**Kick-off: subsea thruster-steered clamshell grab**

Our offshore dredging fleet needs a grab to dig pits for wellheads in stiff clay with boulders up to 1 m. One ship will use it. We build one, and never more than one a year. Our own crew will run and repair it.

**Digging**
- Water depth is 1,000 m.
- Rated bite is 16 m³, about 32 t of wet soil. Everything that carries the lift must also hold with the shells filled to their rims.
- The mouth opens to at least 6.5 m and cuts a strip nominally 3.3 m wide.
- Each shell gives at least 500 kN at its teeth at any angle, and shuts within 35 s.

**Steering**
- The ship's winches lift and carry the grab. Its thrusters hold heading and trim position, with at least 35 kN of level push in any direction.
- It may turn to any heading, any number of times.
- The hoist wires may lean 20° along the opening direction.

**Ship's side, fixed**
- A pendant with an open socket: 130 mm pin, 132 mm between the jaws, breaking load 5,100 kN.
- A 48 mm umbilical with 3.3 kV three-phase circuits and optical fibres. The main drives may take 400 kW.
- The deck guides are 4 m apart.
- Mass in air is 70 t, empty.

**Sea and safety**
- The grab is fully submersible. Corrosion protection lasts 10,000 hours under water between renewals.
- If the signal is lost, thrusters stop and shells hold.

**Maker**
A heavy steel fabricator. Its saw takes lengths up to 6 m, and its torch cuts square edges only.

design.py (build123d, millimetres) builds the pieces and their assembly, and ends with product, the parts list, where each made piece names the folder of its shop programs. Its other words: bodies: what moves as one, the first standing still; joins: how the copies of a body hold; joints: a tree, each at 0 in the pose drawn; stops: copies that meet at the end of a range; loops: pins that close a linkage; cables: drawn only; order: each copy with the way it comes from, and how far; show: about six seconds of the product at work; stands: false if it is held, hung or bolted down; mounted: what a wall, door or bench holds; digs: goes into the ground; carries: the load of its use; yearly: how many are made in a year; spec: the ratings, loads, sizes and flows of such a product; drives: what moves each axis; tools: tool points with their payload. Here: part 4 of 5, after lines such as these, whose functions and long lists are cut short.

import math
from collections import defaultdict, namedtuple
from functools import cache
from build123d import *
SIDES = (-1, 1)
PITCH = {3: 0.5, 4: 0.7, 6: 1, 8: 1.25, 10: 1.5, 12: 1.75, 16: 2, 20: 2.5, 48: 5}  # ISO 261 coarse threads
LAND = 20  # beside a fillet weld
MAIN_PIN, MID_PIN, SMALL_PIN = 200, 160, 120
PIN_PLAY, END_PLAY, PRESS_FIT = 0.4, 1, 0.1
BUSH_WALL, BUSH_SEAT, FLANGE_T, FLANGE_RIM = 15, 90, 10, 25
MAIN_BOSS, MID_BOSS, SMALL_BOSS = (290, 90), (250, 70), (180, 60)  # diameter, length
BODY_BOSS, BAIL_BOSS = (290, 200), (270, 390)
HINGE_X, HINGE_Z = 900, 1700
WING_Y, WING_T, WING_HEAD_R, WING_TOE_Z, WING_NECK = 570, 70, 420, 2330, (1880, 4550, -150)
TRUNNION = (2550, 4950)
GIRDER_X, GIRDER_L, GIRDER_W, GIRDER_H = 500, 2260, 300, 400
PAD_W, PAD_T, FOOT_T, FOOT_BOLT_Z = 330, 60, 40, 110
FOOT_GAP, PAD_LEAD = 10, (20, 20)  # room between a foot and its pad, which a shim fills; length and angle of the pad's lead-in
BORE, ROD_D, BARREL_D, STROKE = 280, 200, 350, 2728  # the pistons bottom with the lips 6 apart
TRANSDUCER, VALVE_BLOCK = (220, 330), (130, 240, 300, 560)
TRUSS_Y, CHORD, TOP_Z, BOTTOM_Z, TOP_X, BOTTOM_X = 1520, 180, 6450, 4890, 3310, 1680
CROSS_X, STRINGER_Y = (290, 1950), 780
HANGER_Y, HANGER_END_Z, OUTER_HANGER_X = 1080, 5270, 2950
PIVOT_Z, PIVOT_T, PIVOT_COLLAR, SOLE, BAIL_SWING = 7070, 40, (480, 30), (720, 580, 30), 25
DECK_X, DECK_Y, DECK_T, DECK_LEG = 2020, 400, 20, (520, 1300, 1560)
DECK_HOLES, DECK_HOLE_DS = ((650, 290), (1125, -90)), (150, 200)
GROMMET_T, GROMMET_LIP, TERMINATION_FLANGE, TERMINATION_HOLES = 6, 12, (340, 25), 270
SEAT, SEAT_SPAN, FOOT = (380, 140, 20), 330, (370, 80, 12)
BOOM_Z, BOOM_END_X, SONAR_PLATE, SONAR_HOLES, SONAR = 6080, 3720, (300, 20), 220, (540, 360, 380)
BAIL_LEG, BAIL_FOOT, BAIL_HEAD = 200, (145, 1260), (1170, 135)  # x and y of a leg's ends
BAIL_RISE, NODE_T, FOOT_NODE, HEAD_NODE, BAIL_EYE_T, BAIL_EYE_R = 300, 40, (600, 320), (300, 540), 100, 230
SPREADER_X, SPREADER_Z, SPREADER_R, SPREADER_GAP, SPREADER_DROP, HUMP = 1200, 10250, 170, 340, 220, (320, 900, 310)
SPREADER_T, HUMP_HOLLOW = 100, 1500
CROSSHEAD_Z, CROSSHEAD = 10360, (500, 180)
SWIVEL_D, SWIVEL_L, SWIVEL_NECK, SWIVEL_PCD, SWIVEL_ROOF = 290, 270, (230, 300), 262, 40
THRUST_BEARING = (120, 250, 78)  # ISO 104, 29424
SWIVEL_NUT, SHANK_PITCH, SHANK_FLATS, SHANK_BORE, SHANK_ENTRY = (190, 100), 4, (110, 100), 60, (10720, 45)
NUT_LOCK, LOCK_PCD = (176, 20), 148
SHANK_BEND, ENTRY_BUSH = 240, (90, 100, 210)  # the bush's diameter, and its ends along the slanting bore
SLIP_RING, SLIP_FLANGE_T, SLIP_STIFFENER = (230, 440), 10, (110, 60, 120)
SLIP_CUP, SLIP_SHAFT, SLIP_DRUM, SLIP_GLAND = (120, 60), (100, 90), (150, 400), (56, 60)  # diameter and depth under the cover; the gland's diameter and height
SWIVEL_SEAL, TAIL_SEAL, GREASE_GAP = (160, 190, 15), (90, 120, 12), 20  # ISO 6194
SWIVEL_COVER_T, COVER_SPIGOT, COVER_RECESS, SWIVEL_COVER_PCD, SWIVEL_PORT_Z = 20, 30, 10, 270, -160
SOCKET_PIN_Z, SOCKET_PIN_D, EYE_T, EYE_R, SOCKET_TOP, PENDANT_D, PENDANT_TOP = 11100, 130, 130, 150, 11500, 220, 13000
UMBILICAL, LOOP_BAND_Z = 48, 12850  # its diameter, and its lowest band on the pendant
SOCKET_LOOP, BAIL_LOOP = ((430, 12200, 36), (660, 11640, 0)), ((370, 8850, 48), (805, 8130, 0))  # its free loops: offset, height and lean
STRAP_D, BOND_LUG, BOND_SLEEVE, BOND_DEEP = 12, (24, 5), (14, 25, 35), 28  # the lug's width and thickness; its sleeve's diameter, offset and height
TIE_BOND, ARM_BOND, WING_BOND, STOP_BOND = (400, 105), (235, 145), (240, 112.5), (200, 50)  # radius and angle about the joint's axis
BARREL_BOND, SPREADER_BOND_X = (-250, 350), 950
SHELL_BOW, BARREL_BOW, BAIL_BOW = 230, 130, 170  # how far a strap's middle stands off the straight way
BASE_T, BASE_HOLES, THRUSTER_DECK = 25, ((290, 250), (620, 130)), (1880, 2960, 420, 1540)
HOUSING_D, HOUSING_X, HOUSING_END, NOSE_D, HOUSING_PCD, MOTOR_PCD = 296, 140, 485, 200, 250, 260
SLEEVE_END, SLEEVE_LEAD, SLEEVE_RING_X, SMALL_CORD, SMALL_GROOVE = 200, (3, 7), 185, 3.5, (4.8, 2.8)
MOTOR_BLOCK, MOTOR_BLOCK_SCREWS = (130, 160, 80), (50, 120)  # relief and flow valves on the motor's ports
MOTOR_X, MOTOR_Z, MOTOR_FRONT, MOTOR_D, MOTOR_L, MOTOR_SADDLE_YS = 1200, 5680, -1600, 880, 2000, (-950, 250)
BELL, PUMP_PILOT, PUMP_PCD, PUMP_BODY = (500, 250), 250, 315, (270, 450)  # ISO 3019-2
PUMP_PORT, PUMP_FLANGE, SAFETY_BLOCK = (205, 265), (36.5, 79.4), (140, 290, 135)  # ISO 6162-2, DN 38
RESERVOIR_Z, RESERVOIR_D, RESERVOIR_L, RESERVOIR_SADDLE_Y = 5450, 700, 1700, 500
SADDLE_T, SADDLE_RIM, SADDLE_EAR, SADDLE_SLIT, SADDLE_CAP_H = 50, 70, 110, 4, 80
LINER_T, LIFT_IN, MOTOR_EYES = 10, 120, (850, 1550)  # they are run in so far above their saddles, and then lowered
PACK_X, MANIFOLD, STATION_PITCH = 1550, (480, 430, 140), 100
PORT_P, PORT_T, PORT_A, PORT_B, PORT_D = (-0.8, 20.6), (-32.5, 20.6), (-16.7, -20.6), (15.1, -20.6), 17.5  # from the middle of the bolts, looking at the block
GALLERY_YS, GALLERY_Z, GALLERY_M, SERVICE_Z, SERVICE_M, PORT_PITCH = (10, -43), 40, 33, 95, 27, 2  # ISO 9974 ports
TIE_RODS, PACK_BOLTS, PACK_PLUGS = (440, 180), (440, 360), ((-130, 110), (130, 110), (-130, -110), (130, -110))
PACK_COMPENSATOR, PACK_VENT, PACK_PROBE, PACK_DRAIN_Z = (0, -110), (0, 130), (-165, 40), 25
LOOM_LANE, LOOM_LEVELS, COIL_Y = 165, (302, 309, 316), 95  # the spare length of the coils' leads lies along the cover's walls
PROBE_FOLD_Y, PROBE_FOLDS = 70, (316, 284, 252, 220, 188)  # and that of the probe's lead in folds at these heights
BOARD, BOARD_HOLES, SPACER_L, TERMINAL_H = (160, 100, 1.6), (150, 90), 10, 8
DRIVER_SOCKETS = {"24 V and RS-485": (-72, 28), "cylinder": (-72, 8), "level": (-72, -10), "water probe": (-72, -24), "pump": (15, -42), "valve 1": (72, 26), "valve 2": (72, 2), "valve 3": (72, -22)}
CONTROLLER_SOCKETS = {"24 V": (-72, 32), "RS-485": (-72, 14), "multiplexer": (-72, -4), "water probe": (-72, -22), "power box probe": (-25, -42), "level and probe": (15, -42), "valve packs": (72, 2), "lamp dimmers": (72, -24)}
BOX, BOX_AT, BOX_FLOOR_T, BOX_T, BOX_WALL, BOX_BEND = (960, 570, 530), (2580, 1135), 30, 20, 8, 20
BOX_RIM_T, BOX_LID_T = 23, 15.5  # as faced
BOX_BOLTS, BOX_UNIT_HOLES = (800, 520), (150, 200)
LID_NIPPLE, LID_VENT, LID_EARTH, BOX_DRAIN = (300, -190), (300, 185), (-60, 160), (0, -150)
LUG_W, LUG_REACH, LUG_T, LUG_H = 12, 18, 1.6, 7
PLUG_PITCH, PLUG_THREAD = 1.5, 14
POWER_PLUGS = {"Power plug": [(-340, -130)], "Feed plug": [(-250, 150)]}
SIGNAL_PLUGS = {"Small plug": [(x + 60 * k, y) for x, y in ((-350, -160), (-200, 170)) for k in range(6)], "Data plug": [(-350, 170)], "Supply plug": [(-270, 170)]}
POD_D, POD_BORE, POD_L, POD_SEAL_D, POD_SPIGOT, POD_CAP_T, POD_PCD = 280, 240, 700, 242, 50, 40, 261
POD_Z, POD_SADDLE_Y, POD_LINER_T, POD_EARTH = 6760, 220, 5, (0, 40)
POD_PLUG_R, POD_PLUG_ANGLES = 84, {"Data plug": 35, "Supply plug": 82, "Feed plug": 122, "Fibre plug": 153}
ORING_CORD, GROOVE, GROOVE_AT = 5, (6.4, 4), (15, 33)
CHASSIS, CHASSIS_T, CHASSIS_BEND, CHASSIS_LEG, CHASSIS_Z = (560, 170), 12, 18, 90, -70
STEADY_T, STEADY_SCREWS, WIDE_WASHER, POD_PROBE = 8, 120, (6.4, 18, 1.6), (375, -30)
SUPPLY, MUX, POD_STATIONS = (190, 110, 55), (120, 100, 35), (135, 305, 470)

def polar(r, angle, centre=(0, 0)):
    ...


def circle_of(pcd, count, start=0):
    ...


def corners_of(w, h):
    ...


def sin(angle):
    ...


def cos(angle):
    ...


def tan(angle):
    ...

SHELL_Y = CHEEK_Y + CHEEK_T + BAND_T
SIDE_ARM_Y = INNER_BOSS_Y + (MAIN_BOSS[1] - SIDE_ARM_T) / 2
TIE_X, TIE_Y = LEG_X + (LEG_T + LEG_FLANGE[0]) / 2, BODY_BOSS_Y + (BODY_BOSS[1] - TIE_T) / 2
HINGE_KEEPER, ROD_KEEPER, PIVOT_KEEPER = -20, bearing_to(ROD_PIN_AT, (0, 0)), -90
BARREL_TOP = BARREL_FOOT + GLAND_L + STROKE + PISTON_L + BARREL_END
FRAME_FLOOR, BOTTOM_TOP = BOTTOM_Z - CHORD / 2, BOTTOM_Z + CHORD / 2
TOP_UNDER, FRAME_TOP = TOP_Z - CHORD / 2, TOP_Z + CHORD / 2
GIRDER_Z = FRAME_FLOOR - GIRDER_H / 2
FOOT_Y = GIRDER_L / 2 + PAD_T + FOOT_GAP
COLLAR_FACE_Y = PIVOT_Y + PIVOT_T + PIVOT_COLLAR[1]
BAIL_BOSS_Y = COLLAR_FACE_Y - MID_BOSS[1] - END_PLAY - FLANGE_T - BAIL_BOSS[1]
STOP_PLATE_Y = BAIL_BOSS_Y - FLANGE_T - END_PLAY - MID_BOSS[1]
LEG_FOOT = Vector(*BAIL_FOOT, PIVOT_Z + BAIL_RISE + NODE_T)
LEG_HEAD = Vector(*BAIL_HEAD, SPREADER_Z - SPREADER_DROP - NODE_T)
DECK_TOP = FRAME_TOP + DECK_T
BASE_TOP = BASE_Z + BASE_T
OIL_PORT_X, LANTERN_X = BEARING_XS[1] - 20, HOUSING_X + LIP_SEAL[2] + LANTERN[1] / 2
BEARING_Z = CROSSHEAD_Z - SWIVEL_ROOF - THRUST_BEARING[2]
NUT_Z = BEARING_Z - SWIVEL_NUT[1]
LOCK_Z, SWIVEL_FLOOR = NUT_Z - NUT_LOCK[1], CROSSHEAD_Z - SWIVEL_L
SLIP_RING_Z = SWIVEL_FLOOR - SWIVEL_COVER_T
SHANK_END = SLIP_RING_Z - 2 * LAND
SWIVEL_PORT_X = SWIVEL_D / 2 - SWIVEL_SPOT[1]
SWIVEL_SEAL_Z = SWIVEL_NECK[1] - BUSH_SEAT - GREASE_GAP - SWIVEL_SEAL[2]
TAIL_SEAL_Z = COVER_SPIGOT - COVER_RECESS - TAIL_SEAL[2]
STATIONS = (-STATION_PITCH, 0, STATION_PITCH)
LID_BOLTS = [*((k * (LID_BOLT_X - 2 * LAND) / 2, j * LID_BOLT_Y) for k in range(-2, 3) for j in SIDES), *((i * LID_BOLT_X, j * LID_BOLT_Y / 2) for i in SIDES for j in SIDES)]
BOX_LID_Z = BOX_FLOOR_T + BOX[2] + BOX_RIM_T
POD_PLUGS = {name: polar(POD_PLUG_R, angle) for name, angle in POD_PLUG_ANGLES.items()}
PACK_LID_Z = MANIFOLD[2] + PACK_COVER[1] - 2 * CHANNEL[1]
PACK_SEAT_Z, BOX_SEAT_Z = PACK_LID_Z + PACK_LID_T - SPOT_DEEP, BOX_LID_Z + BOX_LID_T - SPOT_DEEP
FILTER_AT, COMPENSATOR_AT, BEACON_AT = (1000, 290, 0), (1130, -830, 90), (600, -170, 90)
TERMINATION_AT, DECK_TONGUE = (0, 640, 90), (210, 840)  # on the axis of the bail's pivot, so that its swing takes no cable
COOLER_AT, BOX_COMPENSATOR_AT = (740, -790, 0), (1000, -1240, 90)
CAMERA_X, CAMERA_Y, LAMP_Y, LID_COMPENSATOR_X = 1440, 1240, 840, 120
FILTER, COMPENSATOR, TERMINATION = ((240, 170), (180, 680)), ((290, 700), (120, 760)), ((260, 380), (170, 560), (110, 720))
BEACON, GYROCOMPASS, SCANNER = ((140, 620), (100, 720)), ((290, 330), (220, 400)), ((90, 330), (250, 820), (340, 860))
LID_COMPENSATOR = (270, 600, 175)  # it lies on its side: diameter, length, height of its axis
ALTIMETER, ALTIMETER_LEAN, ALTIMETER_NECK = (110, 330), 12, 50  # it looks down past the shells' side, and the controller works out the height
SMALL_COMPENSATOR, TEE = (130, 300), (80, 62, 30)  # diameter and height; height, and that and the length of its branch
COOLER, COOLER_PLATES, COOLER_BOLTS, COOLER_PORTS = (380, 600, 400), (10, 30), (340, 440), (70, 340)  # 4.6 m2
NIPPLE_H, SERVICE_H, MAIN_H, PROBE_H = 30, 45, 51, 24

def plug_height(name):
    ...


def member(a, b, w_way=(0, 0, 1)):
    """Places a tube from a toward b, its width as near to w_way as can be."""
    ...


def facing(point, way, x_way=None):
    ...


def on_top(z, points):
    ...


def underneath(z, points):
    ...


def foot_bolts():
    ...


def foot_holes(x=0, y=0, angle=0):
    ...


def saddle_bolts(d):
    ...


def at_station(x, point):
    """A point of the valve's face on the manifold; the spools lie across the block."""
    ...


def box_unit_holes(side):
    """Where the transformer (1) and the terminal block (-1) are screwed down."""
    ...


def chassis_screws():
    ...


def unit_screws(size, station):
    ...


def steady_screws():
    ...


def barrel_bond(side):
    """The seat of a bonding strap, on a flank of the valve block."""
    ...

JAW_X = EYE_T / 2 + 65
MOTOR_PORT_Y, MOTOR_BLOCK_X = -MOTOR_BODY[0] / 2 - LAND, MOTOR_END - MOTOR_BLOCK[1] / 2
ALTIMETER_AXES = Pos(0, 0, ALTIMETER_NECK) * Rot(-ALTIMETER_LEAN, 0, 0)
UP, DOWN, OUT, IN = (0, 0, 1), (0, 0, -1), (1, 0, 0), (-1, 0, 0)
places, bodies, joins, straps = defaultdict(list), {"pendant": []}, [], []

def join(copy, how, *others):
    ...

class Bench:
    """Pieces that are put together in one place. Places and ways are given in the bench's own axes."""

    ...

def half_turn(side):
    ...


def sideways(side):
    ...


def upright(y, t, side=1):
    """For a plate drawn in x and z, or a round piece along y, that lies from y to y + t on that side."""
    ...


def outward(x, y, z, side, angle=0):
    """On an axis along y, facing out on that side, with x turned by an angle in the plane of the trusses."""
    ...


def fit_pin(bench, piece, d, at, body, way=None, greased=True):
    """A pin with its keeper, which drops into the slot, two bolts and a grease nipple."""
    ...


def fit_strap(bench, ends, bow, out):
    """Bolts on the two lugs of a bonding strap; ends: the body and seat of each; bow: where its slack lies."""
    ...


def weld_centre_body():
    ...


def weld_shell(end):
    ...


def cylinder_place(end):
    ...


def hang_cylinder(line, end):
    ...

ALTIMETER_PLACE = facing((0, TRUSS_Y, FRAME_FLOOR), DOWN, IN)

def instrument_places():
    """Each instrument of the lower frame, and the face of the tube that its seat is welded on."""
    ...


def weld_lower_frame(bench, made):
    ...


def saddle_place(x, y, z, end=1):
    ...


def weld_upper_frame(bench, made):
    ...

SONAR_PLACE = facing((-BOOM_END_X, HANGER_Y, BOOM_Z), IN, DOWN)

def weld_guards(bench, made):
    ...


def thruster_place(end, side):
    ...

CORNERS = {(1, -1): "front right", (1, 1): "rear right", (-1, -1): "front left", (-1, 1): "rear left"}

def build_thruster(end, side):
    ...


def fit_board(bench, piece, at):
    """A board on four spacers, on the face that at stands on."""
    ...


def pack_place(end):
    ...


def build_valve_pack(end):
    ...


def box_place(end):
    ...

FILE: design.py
FLOOR_LUG, LID_LUG, POD_LUG = Pos(0, 0, BOX_FLOOR_T), facing((*LID_EARTH, BOX_LID_Z), DOWN, OUT), Pos(*POD_EARTH, POD_SPIGOT) * half_turn(-1)


def fit_earth(bench, at, screw):
    bench.put("Earth lug", at, tuple(Plane(at).z_dir))
    bench.screw_in(screw, [at * Pos(0, 0, LUG_T)])


def build_junction_box(end):
    name = "power" if end > 0 else "signal"
    bench = Bench(f"{name} box", "frame", box_place(end), 1500)
    floor = bench.put("Box floor", Location())
    walls = []
    for s in SIDES:
        walls.append(bench.put("Box wall", half_turn(s) * Pos(0, 0, BOX_FLOOR_T), weld=[floor, *walls]))
    bench.put("Box rim", Pos(0, 0, BOX_FLOOR_T + BOX[2]), weld=walls)
    for s in SIDES:
        bench.put("Signal terminals" if end < 0 else "Transformer" if s > 0 else "Power terminals", Pos(s * BOX[0] / 4, 0, BOX_FLOOR_T))
        bench.screw_in("Bolt M10x25", on_top(BOX_FLOOR_T + 10, box_unit_holes(s)))
    fit_earth(bench, FLOOR_LUG, "Screw M6x12")
    bench.screw_in("Bleed plug", underneath(0, [BOX_DRAIN]))
    bench.put("Box O ring", Pos(0, 0, BOX_LID_Z - GROOVE[1] / 2))
    top = BOX_LID_Z + BOX_LID_T
    seat = Pos(LID_COMPENSATOR_X, 0, top) * Rot(0, 0, 90)
    if end > 0:
        lid = Bench("power lid", "frame", bench.origin, 300)
        lid.put("Instrument seat", seat, weld=[lid.put("Power lid", Pos(0, 0, BOX_LID_Z))])
        fit_earth(lid, LID_LUG, "Screw M6x8")
        bench.take(lid)
    else:
        bench.put("Signal lid", Pos(0, 0, BOX_LID_Z))
    bench.screw_in("Oil nipple", on_top(top, [LID_NIPPLE]))
    bench.screw_in("Relief valve", on_top(BOX_SEAT_Z, [LID_VENT]))
    bench.screw_in("Bolt M10x35", on_top(top, LID_BOLTS))
    for piece, spots in (POWER_PLUGS if end > 0 else SIGNAL_PLUGS).items():
        bench.screw_in(piece, on_top(BOX_SEAT_Z, spots))
    if end > 0:
        fit_instrument(bench, "Lid compensator", seat * Pos(0, 0, SEAT[2]))
    return bench


POD_PLACE = facing((0, -POD_L / 2, POD_Z), sideways(1), IN)
CHASSIS_PLACE = facing((0, CHASSIS_Z, POD_SPIGOT), sideways(1), UP)


def build_pod():
    bench = Bench("pod", "frame", POD_PLACE, 1200)
    tube = bench.put("Pod tube", Location())
    liners = fit_liners(bench, "Pod liner", tube, [POD_L / 2 + s * POD_SADDLE_Y for s in SIDES])
    for piece, at, way in (("Connector cap", Location(), DOWN), ("Pod cap", Pos(0, 0, POD_L) * Rot(0, 180, 0), UP)):
        cap = Bench(piece.lower(), "frame", POD_PLACE * at, 1000)
        cap.put(piece, Location())
        for z in GROOVE_AT:
            cap.put("Pod O ring", Pos(0, 0, z))
        if way == DOWN:
            for plug, at_plug in POD_PLUGS.items():
                cap.screw_in(plug, underneath(-POD_CAP_T, [at_plug]))
            fit_earth(cap, POD_LUG, "Screw M6x12")
            cap.put("Pod chassis", CHASSIS_PLACE)
            cap.screw_in("Screw M8x30", on_top(POD_SPIGOT + CHASSIS_T, chassis_screws()))
            for unit, size, x in zip(("Pod supply", "Multiplexer"), (SUPPLY, MUX), POD_STATIONS):
                cap.put(unit, CHASSIS_PLACE * Pos(x, 0, CHASSIS_T), sideways(1))
                cap.screw_in("Screw M4x20", [CHASSIS_PLACE * p for p in underneath(0, unit_screws(size, x))])
            fit_board(cap, "Controller board", CHASSIS_PLACE * Pos(POD_STATIONS[2], 0, CHASSIS_T))
            cap.screw_in("Water probe", [CHASSIS_PLACE * underneath(0, [POD_PROBE])[0]])
            cap.put("Chassis steady", Pos(0, 0, POD_SPIGOT + CHASSIS[0]))
            washers = on_top(POD_SPIGOT + CHASSIS[0] + STEADY_T, steady_screws())
            cap.step([cap.place("Wide washer", seat) for seat in washers], UP)
            cap.screw_in("Screw M6x20", [seat * Pos(0, 0, WIDE_WASHER[2]) for seat in washers])
        bench.take(cap, way)
        bench.screw_in("Screw M8x55", [at * p for p in underneath(-POD_CAP_T, circle_of(POD_PCD, 4, 45))])
    bench.screw_in("Vent plug", on_top(POD_L + POD_CAP_T, [(0, POD_PLUG_R)]))
    return bench, liners


def fit_instrument(bench, piece, at, way=None, out=None):
    bench.put(piece, at, way or tuple(Plane(at).z_dir))
    bench.screw_in("Bolt M12x30", [at * p for p in on_top(FOOT[2], foot_holes())], out=out)


def fit_liners(bench, piece, housing, zs):
    """Stretched on from both ends"""
    return [bench.put(piece, Pos(0, 0, z - SADDLE_T / 2), (0, 0, s), press=[housing]) for s, z in zip(SIDES, zs)]


def clamp_down(bench, piece, d, ats, liners, saddles, way=UP):
    for at, liner, seat in zip(ats, liners, saddles):
        join(liner, "clamp", seat, bench.put(piece, at, way))
        bench.screw_in("Screw M20x120", [at * facing((x, SADDLE_CAP_H, SADDLE_T / 2), sideways(1)) for x in saddle_bolts(d)])


def motor_place(end):
    return facing((end * MOTOR_X, MOTOR_FRONT, MOTOR_Z), sideways(1), IN)


SAFETY_PLACE = facing((0, PUMP_PORT[0], MOTOR_L + BELL[1] + PUMP_PORT[1]), sideways(1), IN)


def build_power_unit(end):
    bench = Bench(f"power unit {end:+}", "frame", motor_place(end), 1000)
    liners = fit_liners(bench, "Motor liner", bench.put("Power motor", Location()), [y - MOTOR_FRONT for y in MOTOR_SADDLE_YS])
    bench.put("Pump", Pos(0, 0, MOTOR_L + BELL[1]))
    bench.screw_in("Screw M20x60", on_top(MOTOR_L + BELL[1] + 30, circle_of(PUMP_PCD, 4, 45)))
    bench.put("Safety block", SAFETY_PLACE, sideways(1))
    bench.screw_in("Screw M16x160", [SAFETY_PLACE * p for p in on_top(SAFETY_BLOCK[2], corners_of(*PUMP_FLANGE))])
    return bench, liners


def deck_place(end, spot):
    return half_turn(end) * Pos(spot[0], spot[1], DECK_TOP) * Rot(0, 0, spot[2])


def build_rov():
    bench, made = Bench("ROV", "frame", reach=6000), {}
    weld_lower_frame(bench, made)
    weld_upper_frame(bench, made)
    weld_guards(bench, made)
    for end, side in CORNERS:
        bench.take(build_thruster(end, side), [(0, 0, 10), (0, -side * 340, 0), (-end * 1100, 0, 0), (-end * 400, 0, 900), (0, 0, 3000)])
        bench.screw_in("Bolt M20x45", [thruster_place(end, side) * Pos(x, s * y, BASE_TOP) for x, y in BASE_HOLES for s in SIDES], out=(-end * 900, side * 900, 0))

    run_in = [(0, 0, LIFT_IN), (0, -bench.reach, 0)]
    tank = Bench("reservoir", "frame", facing((0, 0, RESERVOIR_Z), sideways(1), IN), 1000)
    liners = fit_liners(tank, "Reservoir liner", tank.put("Reservoir", Location()), [s * RESERVOIR_SADDLE_Y for s in SIDES])
    bench.take(tank, run_in)
    ats = [saddle_place(0, s * RESERVOIR_SADDLE_Y, RESERVOIR_Z) for s in SIDES]
    clamp_down(bench, "Reservoir clamp", RESERVOIR_D + 2 * LINER_T, ats, liners, made["reservoir saddles"], [(0, 0, RESERVOIR_D / 2 + LAND), (4500, 0, 0)])
    for end in SIDES:
        unit, liners = build_power_unit(end)
        bench.take(unit, run_in)
        ats = [saddle_place(end * MOTOR_X, y, MOTOR_Z, end) for y in MOTOR_SADDLE_YS]
        clamp_down(bench, "Motor clamp", MOTOR_D + 2 * LINER_T, ats[::-1], liners[::-1], made["motor saddles", end][::-1], [(0, 0, LIFT_IN - LAND), run_in[1]])

    for end in SIDES:
        bench.take(build_valve_pack(end), [(0, 0, 50), (-end * 300, 0, 0), (0, 0, 4000)])
        bench.screw_in("Screw M16x160", [pack_place(end) * p for p in on_top(MANIFOLD[2], corners_of(*PACK_BOLTS))])
        bench.take(build_junction_box(end), [(end * 1050, 0, 0), (0, 0, -200), (end * 4000, 0, 0)])
        bench.screw_in("Bolt M16x45", [box_place(end) * p for p in underneath(-BOX_T, corners_of(*BOX_BOLTS))])
    pod, liners = build_pod()
    bench.take(pod)
    ats = [saddle_place(0, s * POD_SADDLE_Y, POD_Z) for s in SIDES]
    clamp_down(bench, "Pod clamp", POD_D + 2 * POD_LINER_T, ats, liners, made["pod saddles"])
    for end in SIDES:
        for piece, spot in (("Filter", FILTER_AT), ("Compensator", COMPENSATOR_AT)):
            fit_instrument(bench, piece, deck_place(end, spot))
        bench.put("Cooler", deck_place(end, COOLER_AT))
        bench.screw_in("Bolt M12x30", [deck_place(end, COOLER_AT) * p for p in on_top(FOOT[2], corners_of(*COOLER_BOLTS))])
        for piece, (x, y) in zip(("Small grommet", "Large grommet"), DECK_HOLES):
            bench.put(piece, Pos(end * x, end * y, FRAME_TOP))
    fit_instrument(bench, "Box compensator", deck_place(-1, BOX_COMPENSATOR_AT))
    fit_instrument(bench, "Beacon", deck_place(-1, BEACON_AT))
    at = deck_place(1, TERMINATION_AT)
    bench.put("Umbilical termination", at)
    bench.screw_in("Bolt M20x45", [at * p for p in on_top(TERMINATION_FLANGE[1], corners_of(TERMINATION_HOLES, TERMINATION_HOLES))])
    for piece, at in instrument_places():
        fit_instrument(bench, piece, at * Pos(0, 0, SEAT[2]), sideways(-1) if piece == "Gyrocompass" else None, out=(-2000, 0, 0) if piece == "Scanning sonar" else None)
    for end, side in CORNERS:
        fit_instrument(bench, "Camera", facing((end * CAMERA_X, side * CAMERA_Y, FRAME_FLOOR - SEAT[2]), DOWN, (end, 0, 0)))
    bench.put("Multibeam sonar", SONAR_PLACE * Pos(0, 0, SONAR_PLATE[1]), IN)
    bench.screw_in("Bolt M16x45", [SONAR_PLACE * p for p in underneath(0, corners_of(SONAR_HOLES, SONAR_HOLES))])
    return bench


def weld_bail():
    bench = Bench("bail", "bail")
    feet = {s: Pos(0, s * BAIL_FOOT[1], LEG_FOOT.Z - NODE_T) * half_turn(-s) for s in SIDES}
    heads = {e: Pos(e * BAIL_HEAD[0], 0, LEG_HEAD.Z) for e in SIDES}
    middle = (LEG_FOOT + LEG_HEAD) / 2
    leg = member(LEG_FOOT, LEG_HEAD, OUT)
    flipped = Pos(middle.X, -middle.Y, middle.Z) * Rot(0, 180, 0) * Pos(-middle) * leg
    legs, nodes = {}, {}
    nodes[1] = bench.put("Foot node", feet[1])
    for e in SIDES:
        legs[e, 1] = bench.put("Bail leg", half_turn(e) * (leg if e > 0 else flipped), (e, 0, 0), weld=[nodes[1]])
    for e in SIDES:
        head = bench.put("Head node", heads[e], weld=[legs[e, 1]])
        legs[e, -1] = bench.put("Bail leg", half_turn(e) * (flipped if e > 0 else leg), sideways(-1), weld=[head])
        for s in SIDES:
            at = half_turn(e) * Pos(SPREADER_X, 0, SPREADER_Z) * upright(SPREADER_GAP / 2 - END_PLAY - SMALL_BOSS[1], SMALL_BOSS[1], s)
            bench.put("Small boss", at, sideways(e * s), weld=[bench.put("Spreader eye", at, weld=[head])])
    nodes[-1] = bench.put("Foot node", feet[-1], DOWN, weld=[legs[e, -1] for e in SIDES])
    seats, pivot = {}, Pos(0, 0, PIVOT_Z)
    for s in SIDES:
        eye = bench.put("Bail eye", pivot * upright(BAIL_FOOT[1] - BAIL_EYE_T / 2, BAIL_EYE_T, s), DOWN, weld=[nodes[s]])
        seats[s] = bench.put("Bail boss", pivot * upright(BAIL_BOSS_Y, BAIL_BOSS[1], s), sideways(s), weld=[eye])
    for s in SIDES:
        bench.put("Mid bush", outward(0, BAIL_BOSS_Y + BAIL_BOSS[1], PIVOT_Z, s), sideways(s), press=[seats[s]])
        bench.put("Mid bush", outward(0, -BAIL_BOSS_Y, PIVOT_Z, -s), [(0, -s * 300, 0), (0, 0, -1000)], press=[seats[s]])
    return bench


ENTRY_PLACE = Pos(0, 0, SHANK_ENTRY[0]) * Rot(0, 90 - SHANK_ENTRY[1], 0)


def build_spreader():
    bench = Bench("spreader", "bail", reach=2000)
    crosshead = bench.put("Crosshead", Pos(0, 0, CROSSHEAD_Z))
    for s in SIDES:
        at = Pos(0, 0, SPREADER_Z) * upright(SPREADER_GAP / 2, SPREADER_T, s)
        plate = bench.put("Spreader plate", at, sideways(s), weld=[crosshead])
        for e in SIDES:
            bench.put("Spreader boss", at * Pos(e * SPREADER_X, 0, 0), sideways(s), weld=[plate])
    housing = bench.put("Swivel housing", Pos(0, 0, CROSSHEAD_Z), DOWN)
    bench.screw_in("Screw M12x200", on_top(CROSSHEAD_Z + CROSSHEAD[1], circle_of(SWIVEL_PCD, 4, 45)))
    bench.put("Swivel seal", Pos(0, 0, CROSSHEAD_Z + SWIVEL_SEAL_Z), press=[housing])
    bench.put("Mid bush", Pos(0, 0, CROSSHEAD_Z + SWIVEL_NECK[1]), press=[housing])
    bench.screw_in("Grease nipple", [facing((-SWIVEL_NECK[0] / 2, 0, CROSSHEAD_Z + SWIVEL_NECK[1] - BUSH_SEAT - GREASE_GAP / 2), IN)])
    shank = bench.put("Shank eye", Location(), body="stem")
    bench.put("Umbilical bush", ENTRY_PLACE, tuple(Plane(ENTRY_PLACE).z_dir), "stem", press=[shank])
    bench.step([bench.place("Thrust race", Pos(0, 0, BEARING_Z + THRUST_BEARING[2] / 2)), bench.place("Thrust rollers", Pos(0, 0, BEARING_Z), "stem")], DOWN)
    bench.put("Swivel nut", Pos(0, 0, NUT_Z), DOWN, "stem")
    bench.put("Nut lock", Pos(0, 0, LOCK_Z), DOWN, "stem")
    bench.screw_in("Bolt M12x35", underneath(LOCK_Z, circle_of(LOCK_PCD, 2)), "stem")
    cover = Bench("swivel cover", "bail", Pos(0, 0, SWIVEL_FLOOR), 300)
    cover.put("Tail seal", Pos(0, 0, TAIL_SEAL_Z), press=[cover.put("Swivel cover", Location())])
    cover.put("Swivel O ring", Pos(0, 0, COVER_SPIGOT / 2))
    bench.take(cover, DOWN)
    bench.screw_in("Bolt M10x35", underneath(SLIP_RING_Z, circle_of(SWIVEL_COVER_PCD, 4, 45)))
    bench.step([bench.place("Slip ring", Pos(0, 0, SLIP_RING_Z)), bench.place("Slip ring rotor", Pos(0, 0, SLIP_RING_Z), "stem")], DOWN)
    bench.screw_in("Bolt M10x25", underneath(SLIP_RING_Z - SLIP_FLANGE_T, circle_of(SWIVEL_COVER_PCD, 4)))
    for piece, x, way in (("Small compensator", SWIVEL_PORT_X, OUT), ("Bleed plug", -SWIVEL_D / 2, IN)):
        bench.screw_in(piece, [facing((x, 0, CROSSHEAD_Z + SWIVEL_PORT_Z), way)])
    return bench


def inner_seat(bond, axis, y, side):
    """For a strap's lug, on the inner face of a plate, about a joint's axis."""
    x, z = polar(*bond, axis)
    return outward(x, -y, z, -side, bond[1])


def bond_shell(line, end, name):
    """The hinge's straps loop inboard over the hinge tube, which keeps the soil off them; the barrel's hang between the wings."""
    turn, out = half_turn(end), (0, 0, line.reach)
    for s in SIDES:
        tie, arm = (turn * inner_seat(bond, (HINGE_X, HINGE_Z), y, s) for bond, y in ((TIE_BOND, TIE_Y), (ARM_BOND, SIDE_ARM_Y)))
        fit_strap(line, [("frame", tie), (f"{name} shell", arm)], (0, -end * s * SHELL_BOW, 0), out)
        wing, barrel = turn * inner_seat(WING_BOND, TRUNNION, WING_Y, s), cylinder_place(end) * barrel_bond(s)
        fit_strap(line, [("frame", wing), (f"{name} barrel", barrel)], (0, 0, -BARREL_BOW), out)


def bond_bail(line):
    for s in SIDES:
        stop, foot = inner_seat(STOP_BOND, (0, PIVOT_Z), STOP_PLATE_Y, s), outward(0, FOOT_NODE[1] / 2 - BAIL_FOOT[1], LEG_FOOT.Z - NODE_T / 2, -s, 180)
        fit_strap(line, [("frame", stop), ("bail", foot)], (0, -s * BAIL_BOW, 0), (0, -s * 4000, 4000))


def bond_spreader(line):
    for e in SIDES:
        head, plate = outward(e * BAIL_HEAD[0], HEAD_NODE[1] / 2, LEG_HEAD.Z + NODE_T / 2, 1, 90 + 90 * e), outward(e * SPREADER_BOND_X, SPREADER_GAP / 2 + SPREADER_T, SPREADER_Z, 1, -90)
        fit_strap(line, [("bail", head), ("bail", plate)], (0, BAIL_BOW, 0), (0, line.reach, 0))

def build_grab():
    line = Bench("grab", "frame", reach=9000)
    line.take(weld_centre_body())
    for end, name in ((1, "right"), (-1, "left")):
        line.take(weld_shell(end), (end, 0, 0))
        for s in SIDES:
            fit_pin(line, "Hinge pin", MAIN_PIN, half_turn(end) * outward(HINGE_X, SHELL_Y, HINGE_Z, s, HINGE_KEEPER), f"{name} shell")
    for end, name in ((1, "right"), (-1, "left")):
        hang_cylinder(line, end)
        bond_shell(line, end, name)
    line.take(build_rov())
    for s in SIDES:
        for e in SIDES:
            line.put("Foot shim", Pos(e * GIRDER_X, 0, GIRDER_Z) * upright(FOOT_Y - FOOT_GAP, FOOT_GAP, s), [(0, 0, -400), (0, s * 3000, 0)])
        line.screw_in("Bolt M48x110", [outward(e * GIRDER_X, FOOT_Y + FOOT_T, GIRDER_Z + z, s) for e in SIDES for _, z in foot_bolts()])
    line.take(weld_bail())
    for s in SIDES:
        fit_pin(line, "Pivot pin", MID_PIN, outward(0, COLLAR_FACE_Y, PIVOT_Z, s, PIVOT_KEEPER), "frame")
    bond_bail(line)
    line.take(build_spreader())
    for e in SIDES:
        fit_pin(line, "Spreader pin", SMALL_PIN, outward(e * SPREADER_X, SPREADER_GAP / 2 + SPREADER_T, SPREADER_Z, 1, 90 + 90 * e), "bail", greased=False)
    bond_spreader(line)
    line.step([line.place(piece, Location(), "pendant") for piece in ("Rope socket", "Pendant")], UP)
    line.put("Socket pin", facing((JAW_X, 0, SOCKET_PIN_Z), OUT), OUT, "pendant")
    line.screw_in("Socket nut", [facing((-JAW_X, 0, SOCKET_PIN_Z), IN)], "pendant")
    return line.steps


order = build_grab()


# ---------------------------------------------------------------- cables and hoses
#
# Rails
#   The umbilical has three 3.3 kV circuits and the fibres. Each circuit has its own starter or breaker and insulation monitor on the ship,
#     so that the instruments work with the pumps off, and the motors start one after the other. The termination has an outlet for each.
#     All of them cross the swivel in the slip ring; a free loop crosses the socket's pin, and another the bail's pivot.
#   3.3 kV three-phase, 2 x 45 A on 16 mm2: termination > each motor of 200 kW.
#   3.3 kV, 1 A: termination > fuses and transformer in the power box > 230 V, 3 kVA > feed plug of the pod.
#   24 V, 30 A: supply in the pod > controller board, multiplexer, and by the supply plug, on 6 mm2, the signal box > four cameras
#     (1 A each, and 2.5 A for the lamp that each feeds), multibeam (3 A), scanning sonar, altimeter, gyrocompass and beacon (2.5 A in all).
#   Switched 24 V: the controller board's relay > supply plug > signal box > two driver boards (3.4 A each).
#   Data: termination > fibre plug > multiplexer > controller board; both > data plug > signal box.
#   Oil, 280 bar, 2 x 350 L/min: reservoir > pump > safety block > filter > valve pack > cooler > reservoir. The safety block spills to the
#     reservoir at 310 bar, and whenever its coil is dead. The coolers give the sea the 135 kW that holding station can throttle, at 40 K.
#     Each pack works the two thrusters and the cylinder of its end. A pump serves either at full speed; the grab digs standing, and while
#     a shell moves in mid-water the controller gives the thrusters their oil first.
#     A block on each thruster's motor relieves one line into the other at 300 bar, fills an empty line, and passes 160 L/min at most.
#     Pumps and motors drain to the reservoir, which also gives the 171 L that the rods displace.
#   Compensation, 0.7 bar over the sea: one compensator for the two thrusters of each end, and one each for the packs, the boxes and the swivel.
#     Packs and boxes are filled until oil leaves their relief valves, which open at 1 bar.
# Earth
#   Each power cable has an earth core. The power box's floor and lid and the pod's cap have earth screws and lugs of their own.
#   The signal box carries 24 V only; the screens of its cables go to its lug.
# Bonding
#   Twenty anodes on the centre body, 25 A > straps of 25 mm2 > each shell (8.6 A) and barrel; > bare feet and shims > frame > straps > bail > straps > spreader.
#   The straps are fine-stranded tinned copper in a polyurethane jacket. Each joint has two, and one carries the current alone.
# Drivers and inputs
#   The controller keeps the two shells in step by their stroke transducers, and opens them with half the flow, so at the same speed.
#   Each valve coil and the safety block's coil (0.8 A) hang on a transistor (1.2 A) of that end's driver board. It reads the cylinder's stroke
#     and pressure, the pump's pressure, the oil's temperature, the level of the thrusters' compensator and the pack's water probe.
#   The controller board reads the reservoir's level and the water probes of the pod and of both boxes; the power box's comes in the feed cable.
#   Driver boards talk RS-485 to the controller board; cameras, sonars and navigation go to the multiplexer. The thrusters run open loop.
# Stop
#   The stop buttons on deck open the two motors' contactors; instruments and lamps stay alive. The controller board's relay drops the valve packs'
#   24 V when telegrams cease or the reservoir runs low: the pumps unload, the valves centre and the load-holding valves lock the cylinders.
# Hoses and cables are banded to the tubes that they run along; the bands and the hose ferrules aren't drawn

SUCTION, MAIN, SERVICE, DRAIN, OIL_LINE = 90, 42, 38, 22, 14  # outer diameters
POWER, DATA, FEED, SIGNAL, FIBRE, WIRE = 32, 28, 20, 16, 10, 5
HOSE, CABLE, EARTH, BEND = "#2b2b2d rubber", "#3c3c3e rubber", "green plastic", 5
OIL_Z, POWER_Z, SIGNAL_Z, UNDER_DECK_Z = 6260, 6215, 6325, 6360  # levels between the motors and the deck
SIGNAL_LANE, HANGER_LANE = 24, 1840
cables = []


def spot(at, x, y, z):
    return tuple((at * Pos(x, y, z)).position)


def bends(d, corners, at=Location(), body="frame"):
    """Points and directions along straight runs from corner to corner, joined by arcs of five diameters where there is room."""
    corners = [Vector(spot(at, *corner)) for corner in corners]
    legs = [b - a for a, b in zip(corners, corners[1:])]
    ways = [leg.normalized() for leg in legs]
    halves = [0, *(tan(a.get_angle(b) / 2) for a, b in zip(ways, ways[1:])), 0]
    points = [(corners[0], ways[0])]
    for k in range(1, len(legs)):
        radius = min(BEND * d, *(0.98 * legs[j].length / (halves[j] + halves[j + 1]) for j in (k - 1, k)))
        middle = corners[k] + (ways[k] - ways[k - 1]).normalized() * radius * (math.hypot(1, halves[k]) - 1)
        points += [(corners[k] - ways[k - 1] * radius * halves[k], ways[k - 1]), (middle, (ways[k - 1] + ways[k]).normalized()), (corners[k] + ways[k] * radius * halves[k], ways[k])]
    points.append((corners[-1], ways[-1]))
    kept = [p for p, q in zip(points[1:-1], points[2:]) if min((p[0] - q[0]).length, (p[0] - corners[0]).length) > d / 2]
    return [[body, [round(v, 1) for v in point], [round(v, 3) for v in way]] for point, way in (points[0], *kept, points[-1])]


def lay(d, finish, *corners, at=Location(), then=()):
    cables.append({"d": d, "finish": finish, "through": [*bends(d, corners, at), *then]})


def at_level(point, z):
    return (point[0], point[1], z)


def on_reservoir(x, y):
    return (x, y, RESERVOIR_Z + math.sqrt(RESERVOIR_D**2 / 4 - x**2))


def plug_end(at, name, point, z):
    """Where the cable leaves a plug that stands at that point of a face at z."""
    return spot(at, *point, z + math.copysign(plug_height(name), z))


def pack_plug(end, k):
    return plug_end(pack_place(end), "Small plug", PACK_PLUGS[k], PACK_SEAT_Z)


def box_plugs(end, name):
    return [plug_end(box_place(end), name, point, BOX_SEAT_Z) for point in (POWER_PLUGS if end > 0 else SIGNAL_PLUGS)[name]]


def to_pod(name, y, z):
    """Up between the middle cross tubes at y, from the level z."""
    plug = plug_end(POD_PLACE, name, POD_PLUGS[name], -POD_CAP_T)
    return (plug[0], y, z), (plug[0], y, plug[2]), plug


def lay_hoses(end):
    """The hoses of the right end; those of the left lie half a turn on."""
    turn, pack, name = half_turn(end), pack_place(1), "right" if end > 0 else "left"
    hose = lambda d, *corners, **more: lay(d, HOSE, *corners, at=turn, **more)
    filter_x, filter_y, _ = FILTER_AT
    pressure, tank = (spot(pack, -MANIFOLD[0] / 2 - MAIN_H, y, GALLERY_Z) for y in GALLERY_YS)
    hose(MAIN, (filter_x, filter_y - FILTER[0][0] / 2, pressure[2]), (filter_x, *pressure[1:]), pressure)
    inlet, outlet = (spot(deck_place(1, COOLER_AT), 110, COOLER[1] / 2 + 20, z) for z in COOLER_PORTS)
    hose(MAIN, tank, (inlet[0], *tank[1:]), (inlet[0], inlet[1] + 150, inlet[2]), inlet)
    hole = (DECK_HOLES[1][0] - 45, DECK_HOLES[1][1] - 45)
    hose(MAIN, outlet, (outlet[0], hole[1] - 120, outlet[2]), (*hole, outlet[2]), (*hole, OIL_Z), (120, hole[1], OIL_Z), on_reservoir(120, hole[1]))
    port = lambda station, side, out=0: spot(pack, at_station(STATIONS[station], PORT_A)[0], side * (MANIFOLD[1] / 2 + SERVICE_H + out), SERVICE_Z)
    compensator = lambda angle, z: (*polar(COMPENSATOR[0][0] / 2, angle, COMPENSATOR_AT), z)
    off_compensator = lambda angle, z: (*polar(COMPENSATOR[0][0] / 2 + 100, angle, COMPENSATOR_AT), z)
    for side, station in ((-1, 2), (1, 0)):
        motor, ports = thruster_place(1, side), MOTOR_PORT_Y - MOTOR_BLOCK[2]
        near, far = (spot(motor, MOTOR_BLOCK_X - 20, s * side * 40, ports) for s in SIDES)
        hose(SERVICE, port(station, side), port(station, side, 330), at_level(near, 6800), near)
        turned = port(station, -side, 220)
        hose(SERVICE, port(station, -side), turned, at_level(turned, UNDER_DECK_Z), (turned[0], side * 1000, UNDER_DECK_Z), (far[0] - 140, far[1] - side * 120, 6760), at_level(far, 6960), far)
        drain = spot(motor, MOTOR_BLOCK_X + 35, 0, ports)
        hose(DRAIN, drain, at_level(drain, 6900), (1600, side * 1300, 6600), (1600, side * 1200, OIL_Z + 15), (200, side * 680, OIL_Z + 15), on_reservoir(200, side * 680))
        tee = lambda y, down: spot(motor, OIL_PORT_X, side * y, -HOUSING_D / 2 - down)
        nose = lambda y, down: spot(motor, LANTERN_X, side * y, -NOSE_D / 2 - NIPPLE_H - down)
        across = [(1910, 700, 6960), (1910, -600, 6960)] if side > 0 else []
        hose(OIL_LINE, tee(0, TEE[0]), tee(0, 180), tee(200, 250), *across, off_compensator(20 + side * 20, 6960), compensator(20 + side * 20, 6960))
        hose(OIL_LINE, tee(TEE[2], TEE[1]), tee(170, TEE[1]), nose(170, 130), nose(0, 130), nose(0, 0))
    level = pack_plug(1, 3)
    lay(SIGNAL, CABLE, level, at_level(level, 7160), off_compensator(75, 7160), compensator(75, 7160), at=turn)

    # each cylinder's hoses and cable hang in a loop that takes up its swing
    barrel, face = cylinder_place(end), -BARREL_D / 2 - VALVE_BLOCK[0]
    for side in SIDES:
        down = port(1, side, 260)
        loop = bends(SERVICE, [(face - 230, side * 70, 330), (face - 130, side * 70, 380), (face, side * 70, 380)], barrel, f"{name} barrel")[-1:]
        hose(SERVICE, port(1, side), down, at_level(down, 6300), (1800, side * 110, 5960), (1800, side * 70, 5700), then=loop)
    plug = pack_plug(1, 1)
    beside, top = -BARREL_D / 2 - SIGNAL, BARREL_TOP + TRANSDUCER[1] / 2
    up_barrel = bends(SIGNAL, [(beside, 0, 900), (beside, 0, top - 150), (beside - 60, 0, top), (-TRANSDUCER[0] / 2, 0, top)], barrel, f"{name} barrel")
    lay(SIGNAL, CABLE, plug, at_level(plug, 7100), (1840, 440, 7100), (1840, 440, 6300), (1940, 200, 5850), (1940, 180, 5750), at=turn, then=up_barrel)


def lay_pump_hoses(end):
    safety, turn, (width, length, height) = motor_place(end) * SAFETY_PLACE, half_turn(end), SAFETY_BLOCK
    inlet = (end * (MOTOR_X - PUMP_BODY[0] / 2), MOTOR_FRONT + MOTOR_L + BELL[1] + PUMP_BODY[1] - 150, MOTOR_Z)
    lay(SUCTION, HOSE, (end * RESERVOIR_D / 2, 680, RESERVOIR_Z), (end * 570, 680, RESERVOIR_Z), (end * 840, *inlet[1:]), inlet)
    case, back = (end * MOTOR_X, inlet[1] - 220, MOTOR_Z + PUMP_BODY[0] / 2), on_reservoir(end * 150, 600)
    lay(DRAIN, HOSE, case, at_level(case, 5930), at_level(back, 5930), back)
    spill, back = spot(safety, -end * width / 2, 0, height / 2), on_reservoir(end * 280, 720)
    lay(MAIN, HOSE, spill, (end * 800, *spill[1:]), at_level(back, spill[2]), back)
    outlet = spot(safety, 0, 100, height)
    hole, head = spot(turn, *DECK_HOLES[0], 6700), spot(turn, FILTER_AT[0] - FILTER[0][0] / 2, FILTER_AT[1], 6700)
    level = UNDER_DECK_Z + 20
    lay(MAIN, HOSE, outlet, at_level(outlet, level), at_level(hole, level), hole, head)
    pilot, plug = spot(safety, 0, length / 2 + 90, 95), pack_plug(end, 2)
    riser = (end * 1380, pilot[1] + 80)
    lay(SIGNAL, CABLE, pilot, (pilot[0], riser[1], pilot[2]), (*riser, pilot[2]), (*riser, 7130), at_level(plug, 7130), plug)


def lay_umbilical():
    """It leaves the pendant in a free loop of 2.3 m, which bends to ten diameters when the socket lies on its stop, and goes through the shank to the slip ring.
    From there 2.5 m hang in an S to the termination; that is 0.2 m more than the straight way, which the bail's whole swing changes by 20."""
    (fork, slant), (x, y, _), banded = SHANK_ENTRY, TERMINATION_AT, (PENDANT_D + UMBILICAL) / 2
    in_x = lambda body, x, z, lean=0: [body, [round(x, 1), 0, round(z, 1)], [round(sin(lean), 3), 0, round(-cos(lean), 3)]]
    in_y = lambda body, y, z, lean=0: [body, [x, y, z], [0, round(sin(lean), 3), round(-cos(lean), 3)]]
    corner = SHANK_BEND * tan(45 - slant / 2)
    upper = [in_x("pendant", *point) for point in ((banded, PENDANT_TOP), (banded, LOOP_BAND_Z), *SOCKET_LOOP)]
    upper += [in_x("stem", *polar(along, slant, (0, fork)), slant - 90) for along in (ENTRY_BUSH[2], corner)]
    upper += [in_x("stem", 0, z) for z in (fork - corner, SHANK_END - END_PLAY + SLIP_GLAND[1])]
    lower = [in_y("bail", *point) for point in ((0, SLIP_RING_Z - SLIP_RING[1] - SLIP_STIFFENER[2]), *BAIL_LOOP)]
    lower += [in_y("frame", y, DECK_TOP + TERMINATION[-1][1])]
    cables.extend({"d": UMBILICAL, "finish": CABLE, "through": points} for points in (upper, lower))


def lay_power():
    x, y, _ = TERMINATION_AT
    outlet = lambda angle, z, out=0: (*polar(TERMINATION[0][0] / 2 + out, angle, (x, y)), z)
    gap = DECK_LEG[0] - 70
    for end in SIDES:
        socket = spot(motor_place(end), 0, 345, MOTOR_L + 100)
        behind = [(end * along, socket[1] + 170, socket[2]) for along in (850, MOTOR_X)]
        lay(POWER, CABLE, outlet(90 - 90 * end, 6720), (end * gap, y, 6720), (end * gap, y, POWER_Z), *behind, socket)
    (plug,), (feed,) = box_plugs(1, "Power plug"), box_plugs(1, "Feed plug")
    lay(FEED, CABLE, outlet(-30, 6800), outlet(-30, 6800, 390), (gap, -560, 6800), (gap, -560, 6440), (1500, -1320, OIL_Z + 15), at_level(plug, OIL_Z), plug)
    lay(FEED, CABLE, feed, at_level(feed, POWER_Z), (2150, -620, POWER_Z), *to_pod("Feed plug", -620, POWER_Z))
    lay(FIBRE, CABLE, outlet(-45, 6800), outlet(-45, 6800, 365), (gap - 100, -540, 6800), *to_pod("Fibre plug", -540, 6800)[1:])
    top, (_, length, z) = BOX_LID_Z + BOX_LID_T, LID_COMPENSATOR
    port = (LID_COMPENSATOR_X + length / 2, 0, top + SEAT[2] + z)
    lay(OIL_LINE, HOSE, port, (port[0] + 90, *port[1:]), (port[0] + 90, LID_NIPPLE[1], port[2]), (*LID_NIPPLE, port[2]), (*LID_NIPPLE, top + NIPPLE_H), at=box_place(1))
    nipple, port = spot(box_place(-1), *LID_NIPPLE, top + NIPPLE_H), spot(deck_place(-1, BOX_COMPENSATOR_AT), 0, -length / 2, z)
    lay(OIL_LINE, HOSE, nipple, at_level(nipple, OIL_Z), (-2600, 1400, OIL_Z), (-1450, 1330, OIL_Z), (-1450, 1330, port[2]), (-1320, *port[1:]), port)


def lay_signals():
    """Fourteen cables rise from the signal box and run side by side under the cross tubes, clear of the rocking barrels."""
    plugs = box_plugs(-1, "Small plug")
    rear, front = plugs[:6], plugs[6:]
    high = lambda x, y: (x, y, SIGNAL_Z)
    run = lambda plug, *corners: lay(SIGNAL, CABLE, plug, high(*plug[:2]), *corners)
    eye = FRAME_FLOOR - SEAT[2] - 70

    def to_camera(end, side):
        """To the fixed foot of its pan and tilt unit, which feeds the lamp."""
        at = lambda x, y: (end * x, side * y, eye)
        lay(SIGNAL, CABLE, at(CAMERA_X, CAMERA_Y - 55), at(CAMERA_X, CAMERA_Y - 200), at(BOTTOM_X, CAMERA_Y - 200), at(BOTTOM_X, LAMP_Y + 35))
        return high(end * HANGER_LANE, side * (CAMERA_Y + 30)), at(HANGER_LANE, CAMERA_Y + 30), at(CAMERA_X + 46, CAMERA_Y + 30)

    def to_pack(end):
        plug, hole = pack_plug(end, 0), (end * (DECK_HOLES[1][0] + 45), end * (DECK_HOLES[1][1] - 45))
        return high(*hole), (*hole, 7080), at_level(plug, 7080), plug

    lane = lambda k, *xs: [high(x, 1400 - k * SIGNAL_LANE) for x in xs]
    run(rear[0], *to_camera(-1, 1))
    run(rear[1], *lane(1, -2150, 1700), *to_camera(1, 1))
    altimeter = spot(ALTIMETER_PLACE * Pos(0, 0, SEAT[2]) * ALTIMETER_AXES, 0, -ALTIMETER[0] / 2, 100)
    run(rear[2], *lane(0, -2250, 0), at_level(*lane(0, 0), altimeter[2]), altimeter)
    sonar = spot(SONAR_PLACE, -70, -SONAR[1] / 2, 250)
    lay(SIGNAL, CABLE, rear[5], (*rear[5][:2], sonar[2]), (-2950, 1250, sonar[2]), (sonar[0] + 200, sonar[1] + 120, sonar[2]), (sonar[0], sonar[1] + 120, sonar[2]), sonar)
    beacon = (-BEACON_AT[0], -BEACON_AT[1])
    run(rear[3], high(-2350, 1200), high(-1830, 1200), high(-1650, 1135), high(-1050, 1135), high(70 - DECK_LEG[0], 590), (70 - DECK_LEG[0], 590, 6800), (*polar(BEACON[0][0] / 2, 70, beacon), 6800))
    run(rear[4], high(-2400, 1175), high(-1850, 1175), high(-1420, 900), *to_pack(-1))
    lane = lambda k, to: [high(-1945 - k * SIGNAL_LANE, y) for y in (740 - k * SIGNAL_LANE, to)]
    for name, d, k, y in (("Data plug", DATA, -2.5, -640), ("Supply plug", FEED, -1.2, -680)):
        (plug,) = box_plugs(-1, name)
        lay(d, CABLE, plug, high(*plug[:2]), *lane(k, y), *to_pod(name, y, SIGNAL_Z))
    run(front[0], *lane(0, -720), high(700, -720), *to_pack(1))
    gauge = (0, -RESERVOIR_L / 2 - 60, RESERVOIR_Z)
    run(front[1], *lane(1, -750), high(-300, -750), high(0, -1050), (0, -1050, RESERVOIR_Z), gauge)
    run(front[2], *lane(2, -780), high(-330, -780), high(0, -1250), (0, -1250, 5200), (0, GYROCOMPASS[0][0] / 2 - TRUSS_Y, 5200))
    run(front[3], *lane(3, -810), high(-1500, -810), high(-900, -1390), high(1650, -1390), *to_camera(1, -1))
    run(front[4], *lane(4, -1270), *to_camera(-1, -1))
    scanner = lambda out: (-CROSS_X[1] - out, -HANGER_Y, HANGER_END_Z - 170)
    run(front[5], *lane(5, -1000), at_level(scanner(150), SIGNAL_Z), scanner(150), scanner(SCANNER[0][0] / 2))


def lay_strap(ends, bow):
    """A free bow from sleeve to sleeve, which takes up the joint's whole swing."""
    (body, at), (other, far) = ends
    start, end = (Vector(spot(seat, BOND_SLEEVE[1], 0, BOND_SLEEVE[2])) for seat in (at, far))
    across = (end - start - (end - start).project_to_line(bow)).normalized()
    points = ((body, start, Plane(at).z_dir), (body, (start + end) / 2 + bow, across), (other, end, -Plane(far).z_dir))
    cables.append({"d": STRAP_D, "finish": CABLE, "through": [[on, [round(v, 1) for v in point], [round(v, 3) for v in way]] for on, point, way in points]})


def wire(at, *corners, d=WIRE, finish="grey plastic"):
    lay(d, finish, *corners, at=at)


def bridge(at, a, b, level, **more):
    """Square off both its ends, and across at that level."""
    wire(at, a, at_level(a, level), at_level(b, level), b, **more)


def wire_pack(at):
    """The board hangs face down. The leads of the coils and of the probe each have 0.45 m or more to spare, in bights that lie loose in the cover:
    the lid is lifted off its tie rods and hangs 0.5 m over the rim while they are plugged in or pulled."""
    board_z, coil_z = PACK_LID_Z - SPACER_L - BOARD[2] - TERMINAL_H, MANIFOLD[2] + 144
    socket = lambda name, along=0: (DRIVER_SOCKETS[name][0], along - DRIVER_SOCKETS[name][1], board_z)
    for point, name, level in zip(PACK_PLUGS, ("24 V and RS-485", "cylinder", "pump", "level"), (342, 330, 336, 324)):
        bridge(at, (*point, PACK_SEAT_Z - PLUG_THREAD), socket(name), level)
    start, zigzag = socket("water probe"), []
    for k, z in enumerate(PROBE_FOLDS):
        zigzag += [(PACK_PROBE[0], side * (-1) ** k * PROBE_FOLD_Y, z) for side in SIDES]
    wire(at, start, at_level(start, 348), (PACK_PROBE[0], -PROBE_FOLD_Y, 348), *zigzag[:-1], (*PACK_PROBE, PROBE_FOLDS[-1]), (*PACK_PROBE, MANIFOLD[2] + PROBE_H))
    for k, (x, level) in enumerate(zip(STATIONS, LOOM_LEVELS), 1):
        for side in SIDES:
            start, wall = socket(f"valve {k}", side * 3.8), side * LOOM_LANE
            bight = [(LOOM_LANE, start[1]), (LOOM_LANE, wall), (-LOOM_LANE, wall), (-LOOM_LANE, side * COIL_Y), (x, side * COIL_Y)]
            wire(at, start, at_level(start, level), *((*corner, level) for corner in bight), (x, side * COIL_Y, coil_z))


def wire_boxes():
    power, signal = box_place(1), box_place(-1)
    terminals, transformer, inside = BOX_FLOOR_T + 140, BOX_FLOOR_T + 320, BOX_SEAT_Z - PLUG_THREAD
    (inlet,), (feed,) = POWER_PLUGS.values()
    wire(power, (*inlet, inside), (*inlet, 450), (inlet[0], -30, 300), (inlet[0], -30, terminals), d=FEED)
    bridge(power, (-150, -30, terminals), (200, -30, transformer), 450, d=2 * WIRE)
    bridge(power, (200, 40, transformer), (feed[0] + 4, feed[1], inside), 450, d=2 * WIRE)
    bridge(power, (feed[0] - 6, 30, terminals), (feed[0] - 6, feed[1], inside), 400)  # water probe
    for y, at in ((-20, FLOOR_LUG), (20, LID_LUG)):
        bridge(power, (-125, y, terminals), spot(at, LUG_REACH, 0, LUG_H), 280, d=WIRE + 3, finish=EARTH)
    for x, y in (point for points in SIGNAL_PLUGS.values() for point in points):
        terminal = (x - 5 if x < -120 else x + 240, math.copysign(30, y))
        wire(signal, (x, y, inside), (x, y, 450), (*terminal, 280), (*terminal, terminals), d=2 * WIRE)


def wire_pod():
    at, (supply_x, mux_x, board_x) = POD_PLACE * CHASSIS_PLACE, POD_STATIONS
    supply, mux = lambda x, y: (supply_x + x, y, CHASSIS_T + SUPPLY[2]), lambda x, y: (mux_x + x, y, CHASSIS_T + MUX[2])
    socket = lambda name: (board_x + CONTROLLER_SOCKETS[name][0], CONTROLLER_SOCKETS[name][1], CHASSIS_T + SPACER_L + BOARD[2] + TERMINAL_H)
    pin = lambda name, y, z: (PLUG_THREAD - POD_CAP_T - POD_SPIGOT, POD_PLUGS[name][0] + y, POD_PLUGS[name][1] - CHASSIS_Z + z)
    leads = [
        (pin("Feed plug", 0, -5), supply(-70, -45), 8),
        (pin("Feed plug", 4, 5), socket("power box probe"), 4),
        (pin("Fibre plug", 0, 0), mux(-40, -35), 3),
        (pin("Supply plug", 0, -7), supply(-40, 10), 10),
        (pin("Supply plug", 0, 6), socket("valve packs"), 6),
        (pin("Data plug", 0, -8), mux(-40, 35), 12),
        (pin("Data plug", -9, 0), socket("RS-485"), 4),
        (pin("Data plug", 0, 10), socket("level and probe"), 4),
        (pin("Data plug", 9, 5), socket("lamp dimmers"), 4),
    ]
    for start, finish, d in leads:
        wire(at, start, (20, *start[1:]), at_level(finish, start[2]), finish, d=d)
    for a, b, level in ((supply(75, 42), socket("24 V"), 85), (supply(75, 10), mux(-45, 10), 90), (mux(40, -4), socket("multiplexer"), 75)):
        bridge(at, a, b, level)
    probe, way_up = (*POD_PROBE, -PROBE_H), (POD_PROBE[0], -CHASSIS[1] / 2 - 8)
    wire(at, probe, (*POD_PROBE, -34), (way_up[0], -60, -26), (*way_up, -2), (*way_up, 55), at_level(socket("water probe"), 55), socket("water probe"), d=3)
    lug, feed = spot(POD_LUG, LUG_REACH, 0, LUG_H), POD_PLUGS["Feed plug"]
    bridge(POD_PLACE, (feed[0] - 6, feed[1] + 2, PLUG_THREAD - POD_CAP_T), lug, lug[2] + 25, d=3, finish=EARTH)


for end in SIDES:
    lay_hoses(end)
    lay_pump_hoses(end)
    wire_pack(pack_place(end))
lay_umbilical()
lay_power()
lay_signals()
wire_boxes()
wire_pod()
for strap in straps:
    lay_strap(*strap)

# ---------------------------------------------------------------- what the pieces are

S355, PAINT, DARK, BLACK = "structural steel S355", "#cfcec8 paint", "#706d6b paint", "#26262a paint"
MADE = {
    (S355, PAINT): """Main boss, Mid boss, Small boss, Spreader boss, Body boss, Bail boss, Wing boss, Keeper, Bowl, Cheek, Cheek band, Rim bar, Hinge tube, Torsion tube,
        Arm, Side arm, Toe tie, Pivot knee, Leg flange, Leg rib, Tie plate, Wing, Wing spacer, Trunnion cap, Cap hub, Head beam, Girder, Girder pad,
        Bottom chord, Bottom end, Bottom cross, Middle chord, Top chord, Core plate, End tie, Top cross, Stringer, Outer brace, Inner brace, Post, Strut, Guard beam, Hanger,
        Boom, Boom stay, Camera plate, Frame foot, Corner gusset, End gusset, Peak gusset, Guard grid, Guard plate, Brow, Sole plate, Pivot plate, Pivot collar, Stop plate, Deck,
        Thruster deck, Box shelf, Instrument seat, Sonar plate, Motor saddle, Motor clamp, Reservoir saddle, Reservoir clamp, Pod saddle, Pod clamp,
        Bail leg, Foot node, Head node, Bail eye, Spreader eye, Spreader plate, Crosshead, Swivel housing, Swivel cover, Leg,
        Thruster base, Pedestal, Pedestal fin, Motor cover, Cover ring, Manifold, Pack cover, Box floor, Box wall, Box rim""",
    ("stainless steel 316", PAINT): "Pack lid, Power lid, Signal lid",  # their spot faces stay bare in the sea
    (S355, BLACK): "Duct liner, Duct skin, Duct lip, Duct saddle",
    ("mild steel S235", PAINT): "Cover dome",
    (S355, "steel"): "Nut lock",
    (S355, "zinc steel"): "Foot shim",
    ("wear steel 450 HB", DARK): "Blade, Cutting edge, Corner edge, Tooth adapter",
    ("alloy steel 42CrMo4", DARK): "Tooth",
    ("alloy steel 42CrMo4", "blackened steel"): "Hinge pin, Rod pin, Pivot pin, Spreader pin, Swivel nut",
    ("alloy steel 42CrMo4", "zinc steel"): "Trunnion pin",
    ("phosphor bronze", "bronze"): "Main bush, Mid bush",
    ("phosphor bronze", "#d2ae5c polished bronze"): "Propeller",
    ("stainless steel 316", "stainless steel"): "Propeller shaft, Propeller washer, Propeller cap, Bearing housing, Lantern ring, Seal retainer",
    ("stainless steel 316", "chrome"): "Seal sleeve",
    ("aluminium 6061-T6", "dark grey anodised aluminium"): "Pod tube, Pod cap, Connector cap",
    ("aluminium 5052-H32", "aluminium"): "Pod chassis",
    ("acetal (POM)", "white plastic"): "Chassis steady",
    ("FR4", "green"): "Driver board, Controller board",
}


def thread(male, d, pitch, start, end):
    point = lambda p: list(p) if isinstance(p, tuple) else [0, 0, p]
    return {"male": male, "d": d, "pitch": pitch, "from": point(start), "to": point(end)}


def tapped_at(m, points, z0, z1):
    return [thread(False, m, PITCH[m], (*p, z0), (*p, z1)) for p in points]


def unit(name, kg, finish="stainless steel", material="stainless steel 316", threads=None):
    return {"bought": name, "grams": round(kg * 1000), "finish": finish, "material": material, **({"threads": threads} if threads else {})}


def fastener(name):
    """Bolts and screws are stainless A4-80; the large bolts are of class 8.8, which the anodes don't make brittle, in zinc flake."""
    kind, size = name.split()
    m, length = map(int, size[1:].split("x"))
    standard = {"bought": f"{'ISO4017' if kind == 'Bolt' else 'ISO4762'} {size}", "finish": "stainless steel", "material": "stainless steel 316"}
    if m > 24:
        standard |= {"bought": f"hexagon bolt ISO 4017 {size}, class 8.8", "finish": "zinc steel", "material": STEEL, "threads": [thread(True, m, PITCH[m], 0, -length)]}
    return standard


CYLINDER = f"hydraulic cylinder {BORE}/{ROD_D} x {STROKE}, 280 bar, with a yoke bored for two trunnion pins, cushioned ends, adjustable rod eye, load-holding valves, and stroke and pressure transducers"
THRUSTER_MOTOR = "reversible axial piston motor 400 cm3, 280 bar and 350 at peaks, 400 rpm, with splined shaft"
SLIP_RING_UNIT = "oil-filled subsea slip ring, 9 ways of 3.6 kV 60 A and earth, with rotary joint for 4 fibres, compensator, cable glands and bend stiffener"
PENDANT = "jacketed pendant with poured open socket, breaking at 5100 kN"
TAPER, THRUST = "taper roller bearing 30218, 90 x 160 x 32.5", "spherical roller thrust bearing 29424, 120 x 250 x 78"
STEEL = "alloy steel 42CrMo4"
O_RINGS = {"Motor O ring": (154, SMALL_CORD), "Sleeve O ring": (74, SMALL_CORD), "Pod O ring": (POD_SEAL_D - 2 * GROOVE[1], ORING_CORD), "Swivel O ring": (THRUST_BEARING[1] - 2 * GROOVE[1], ORING_CORD)}
BOX_COMPENSATOR = unit("spring compensator 20 L, 0.7 bar", 38, PAINT)
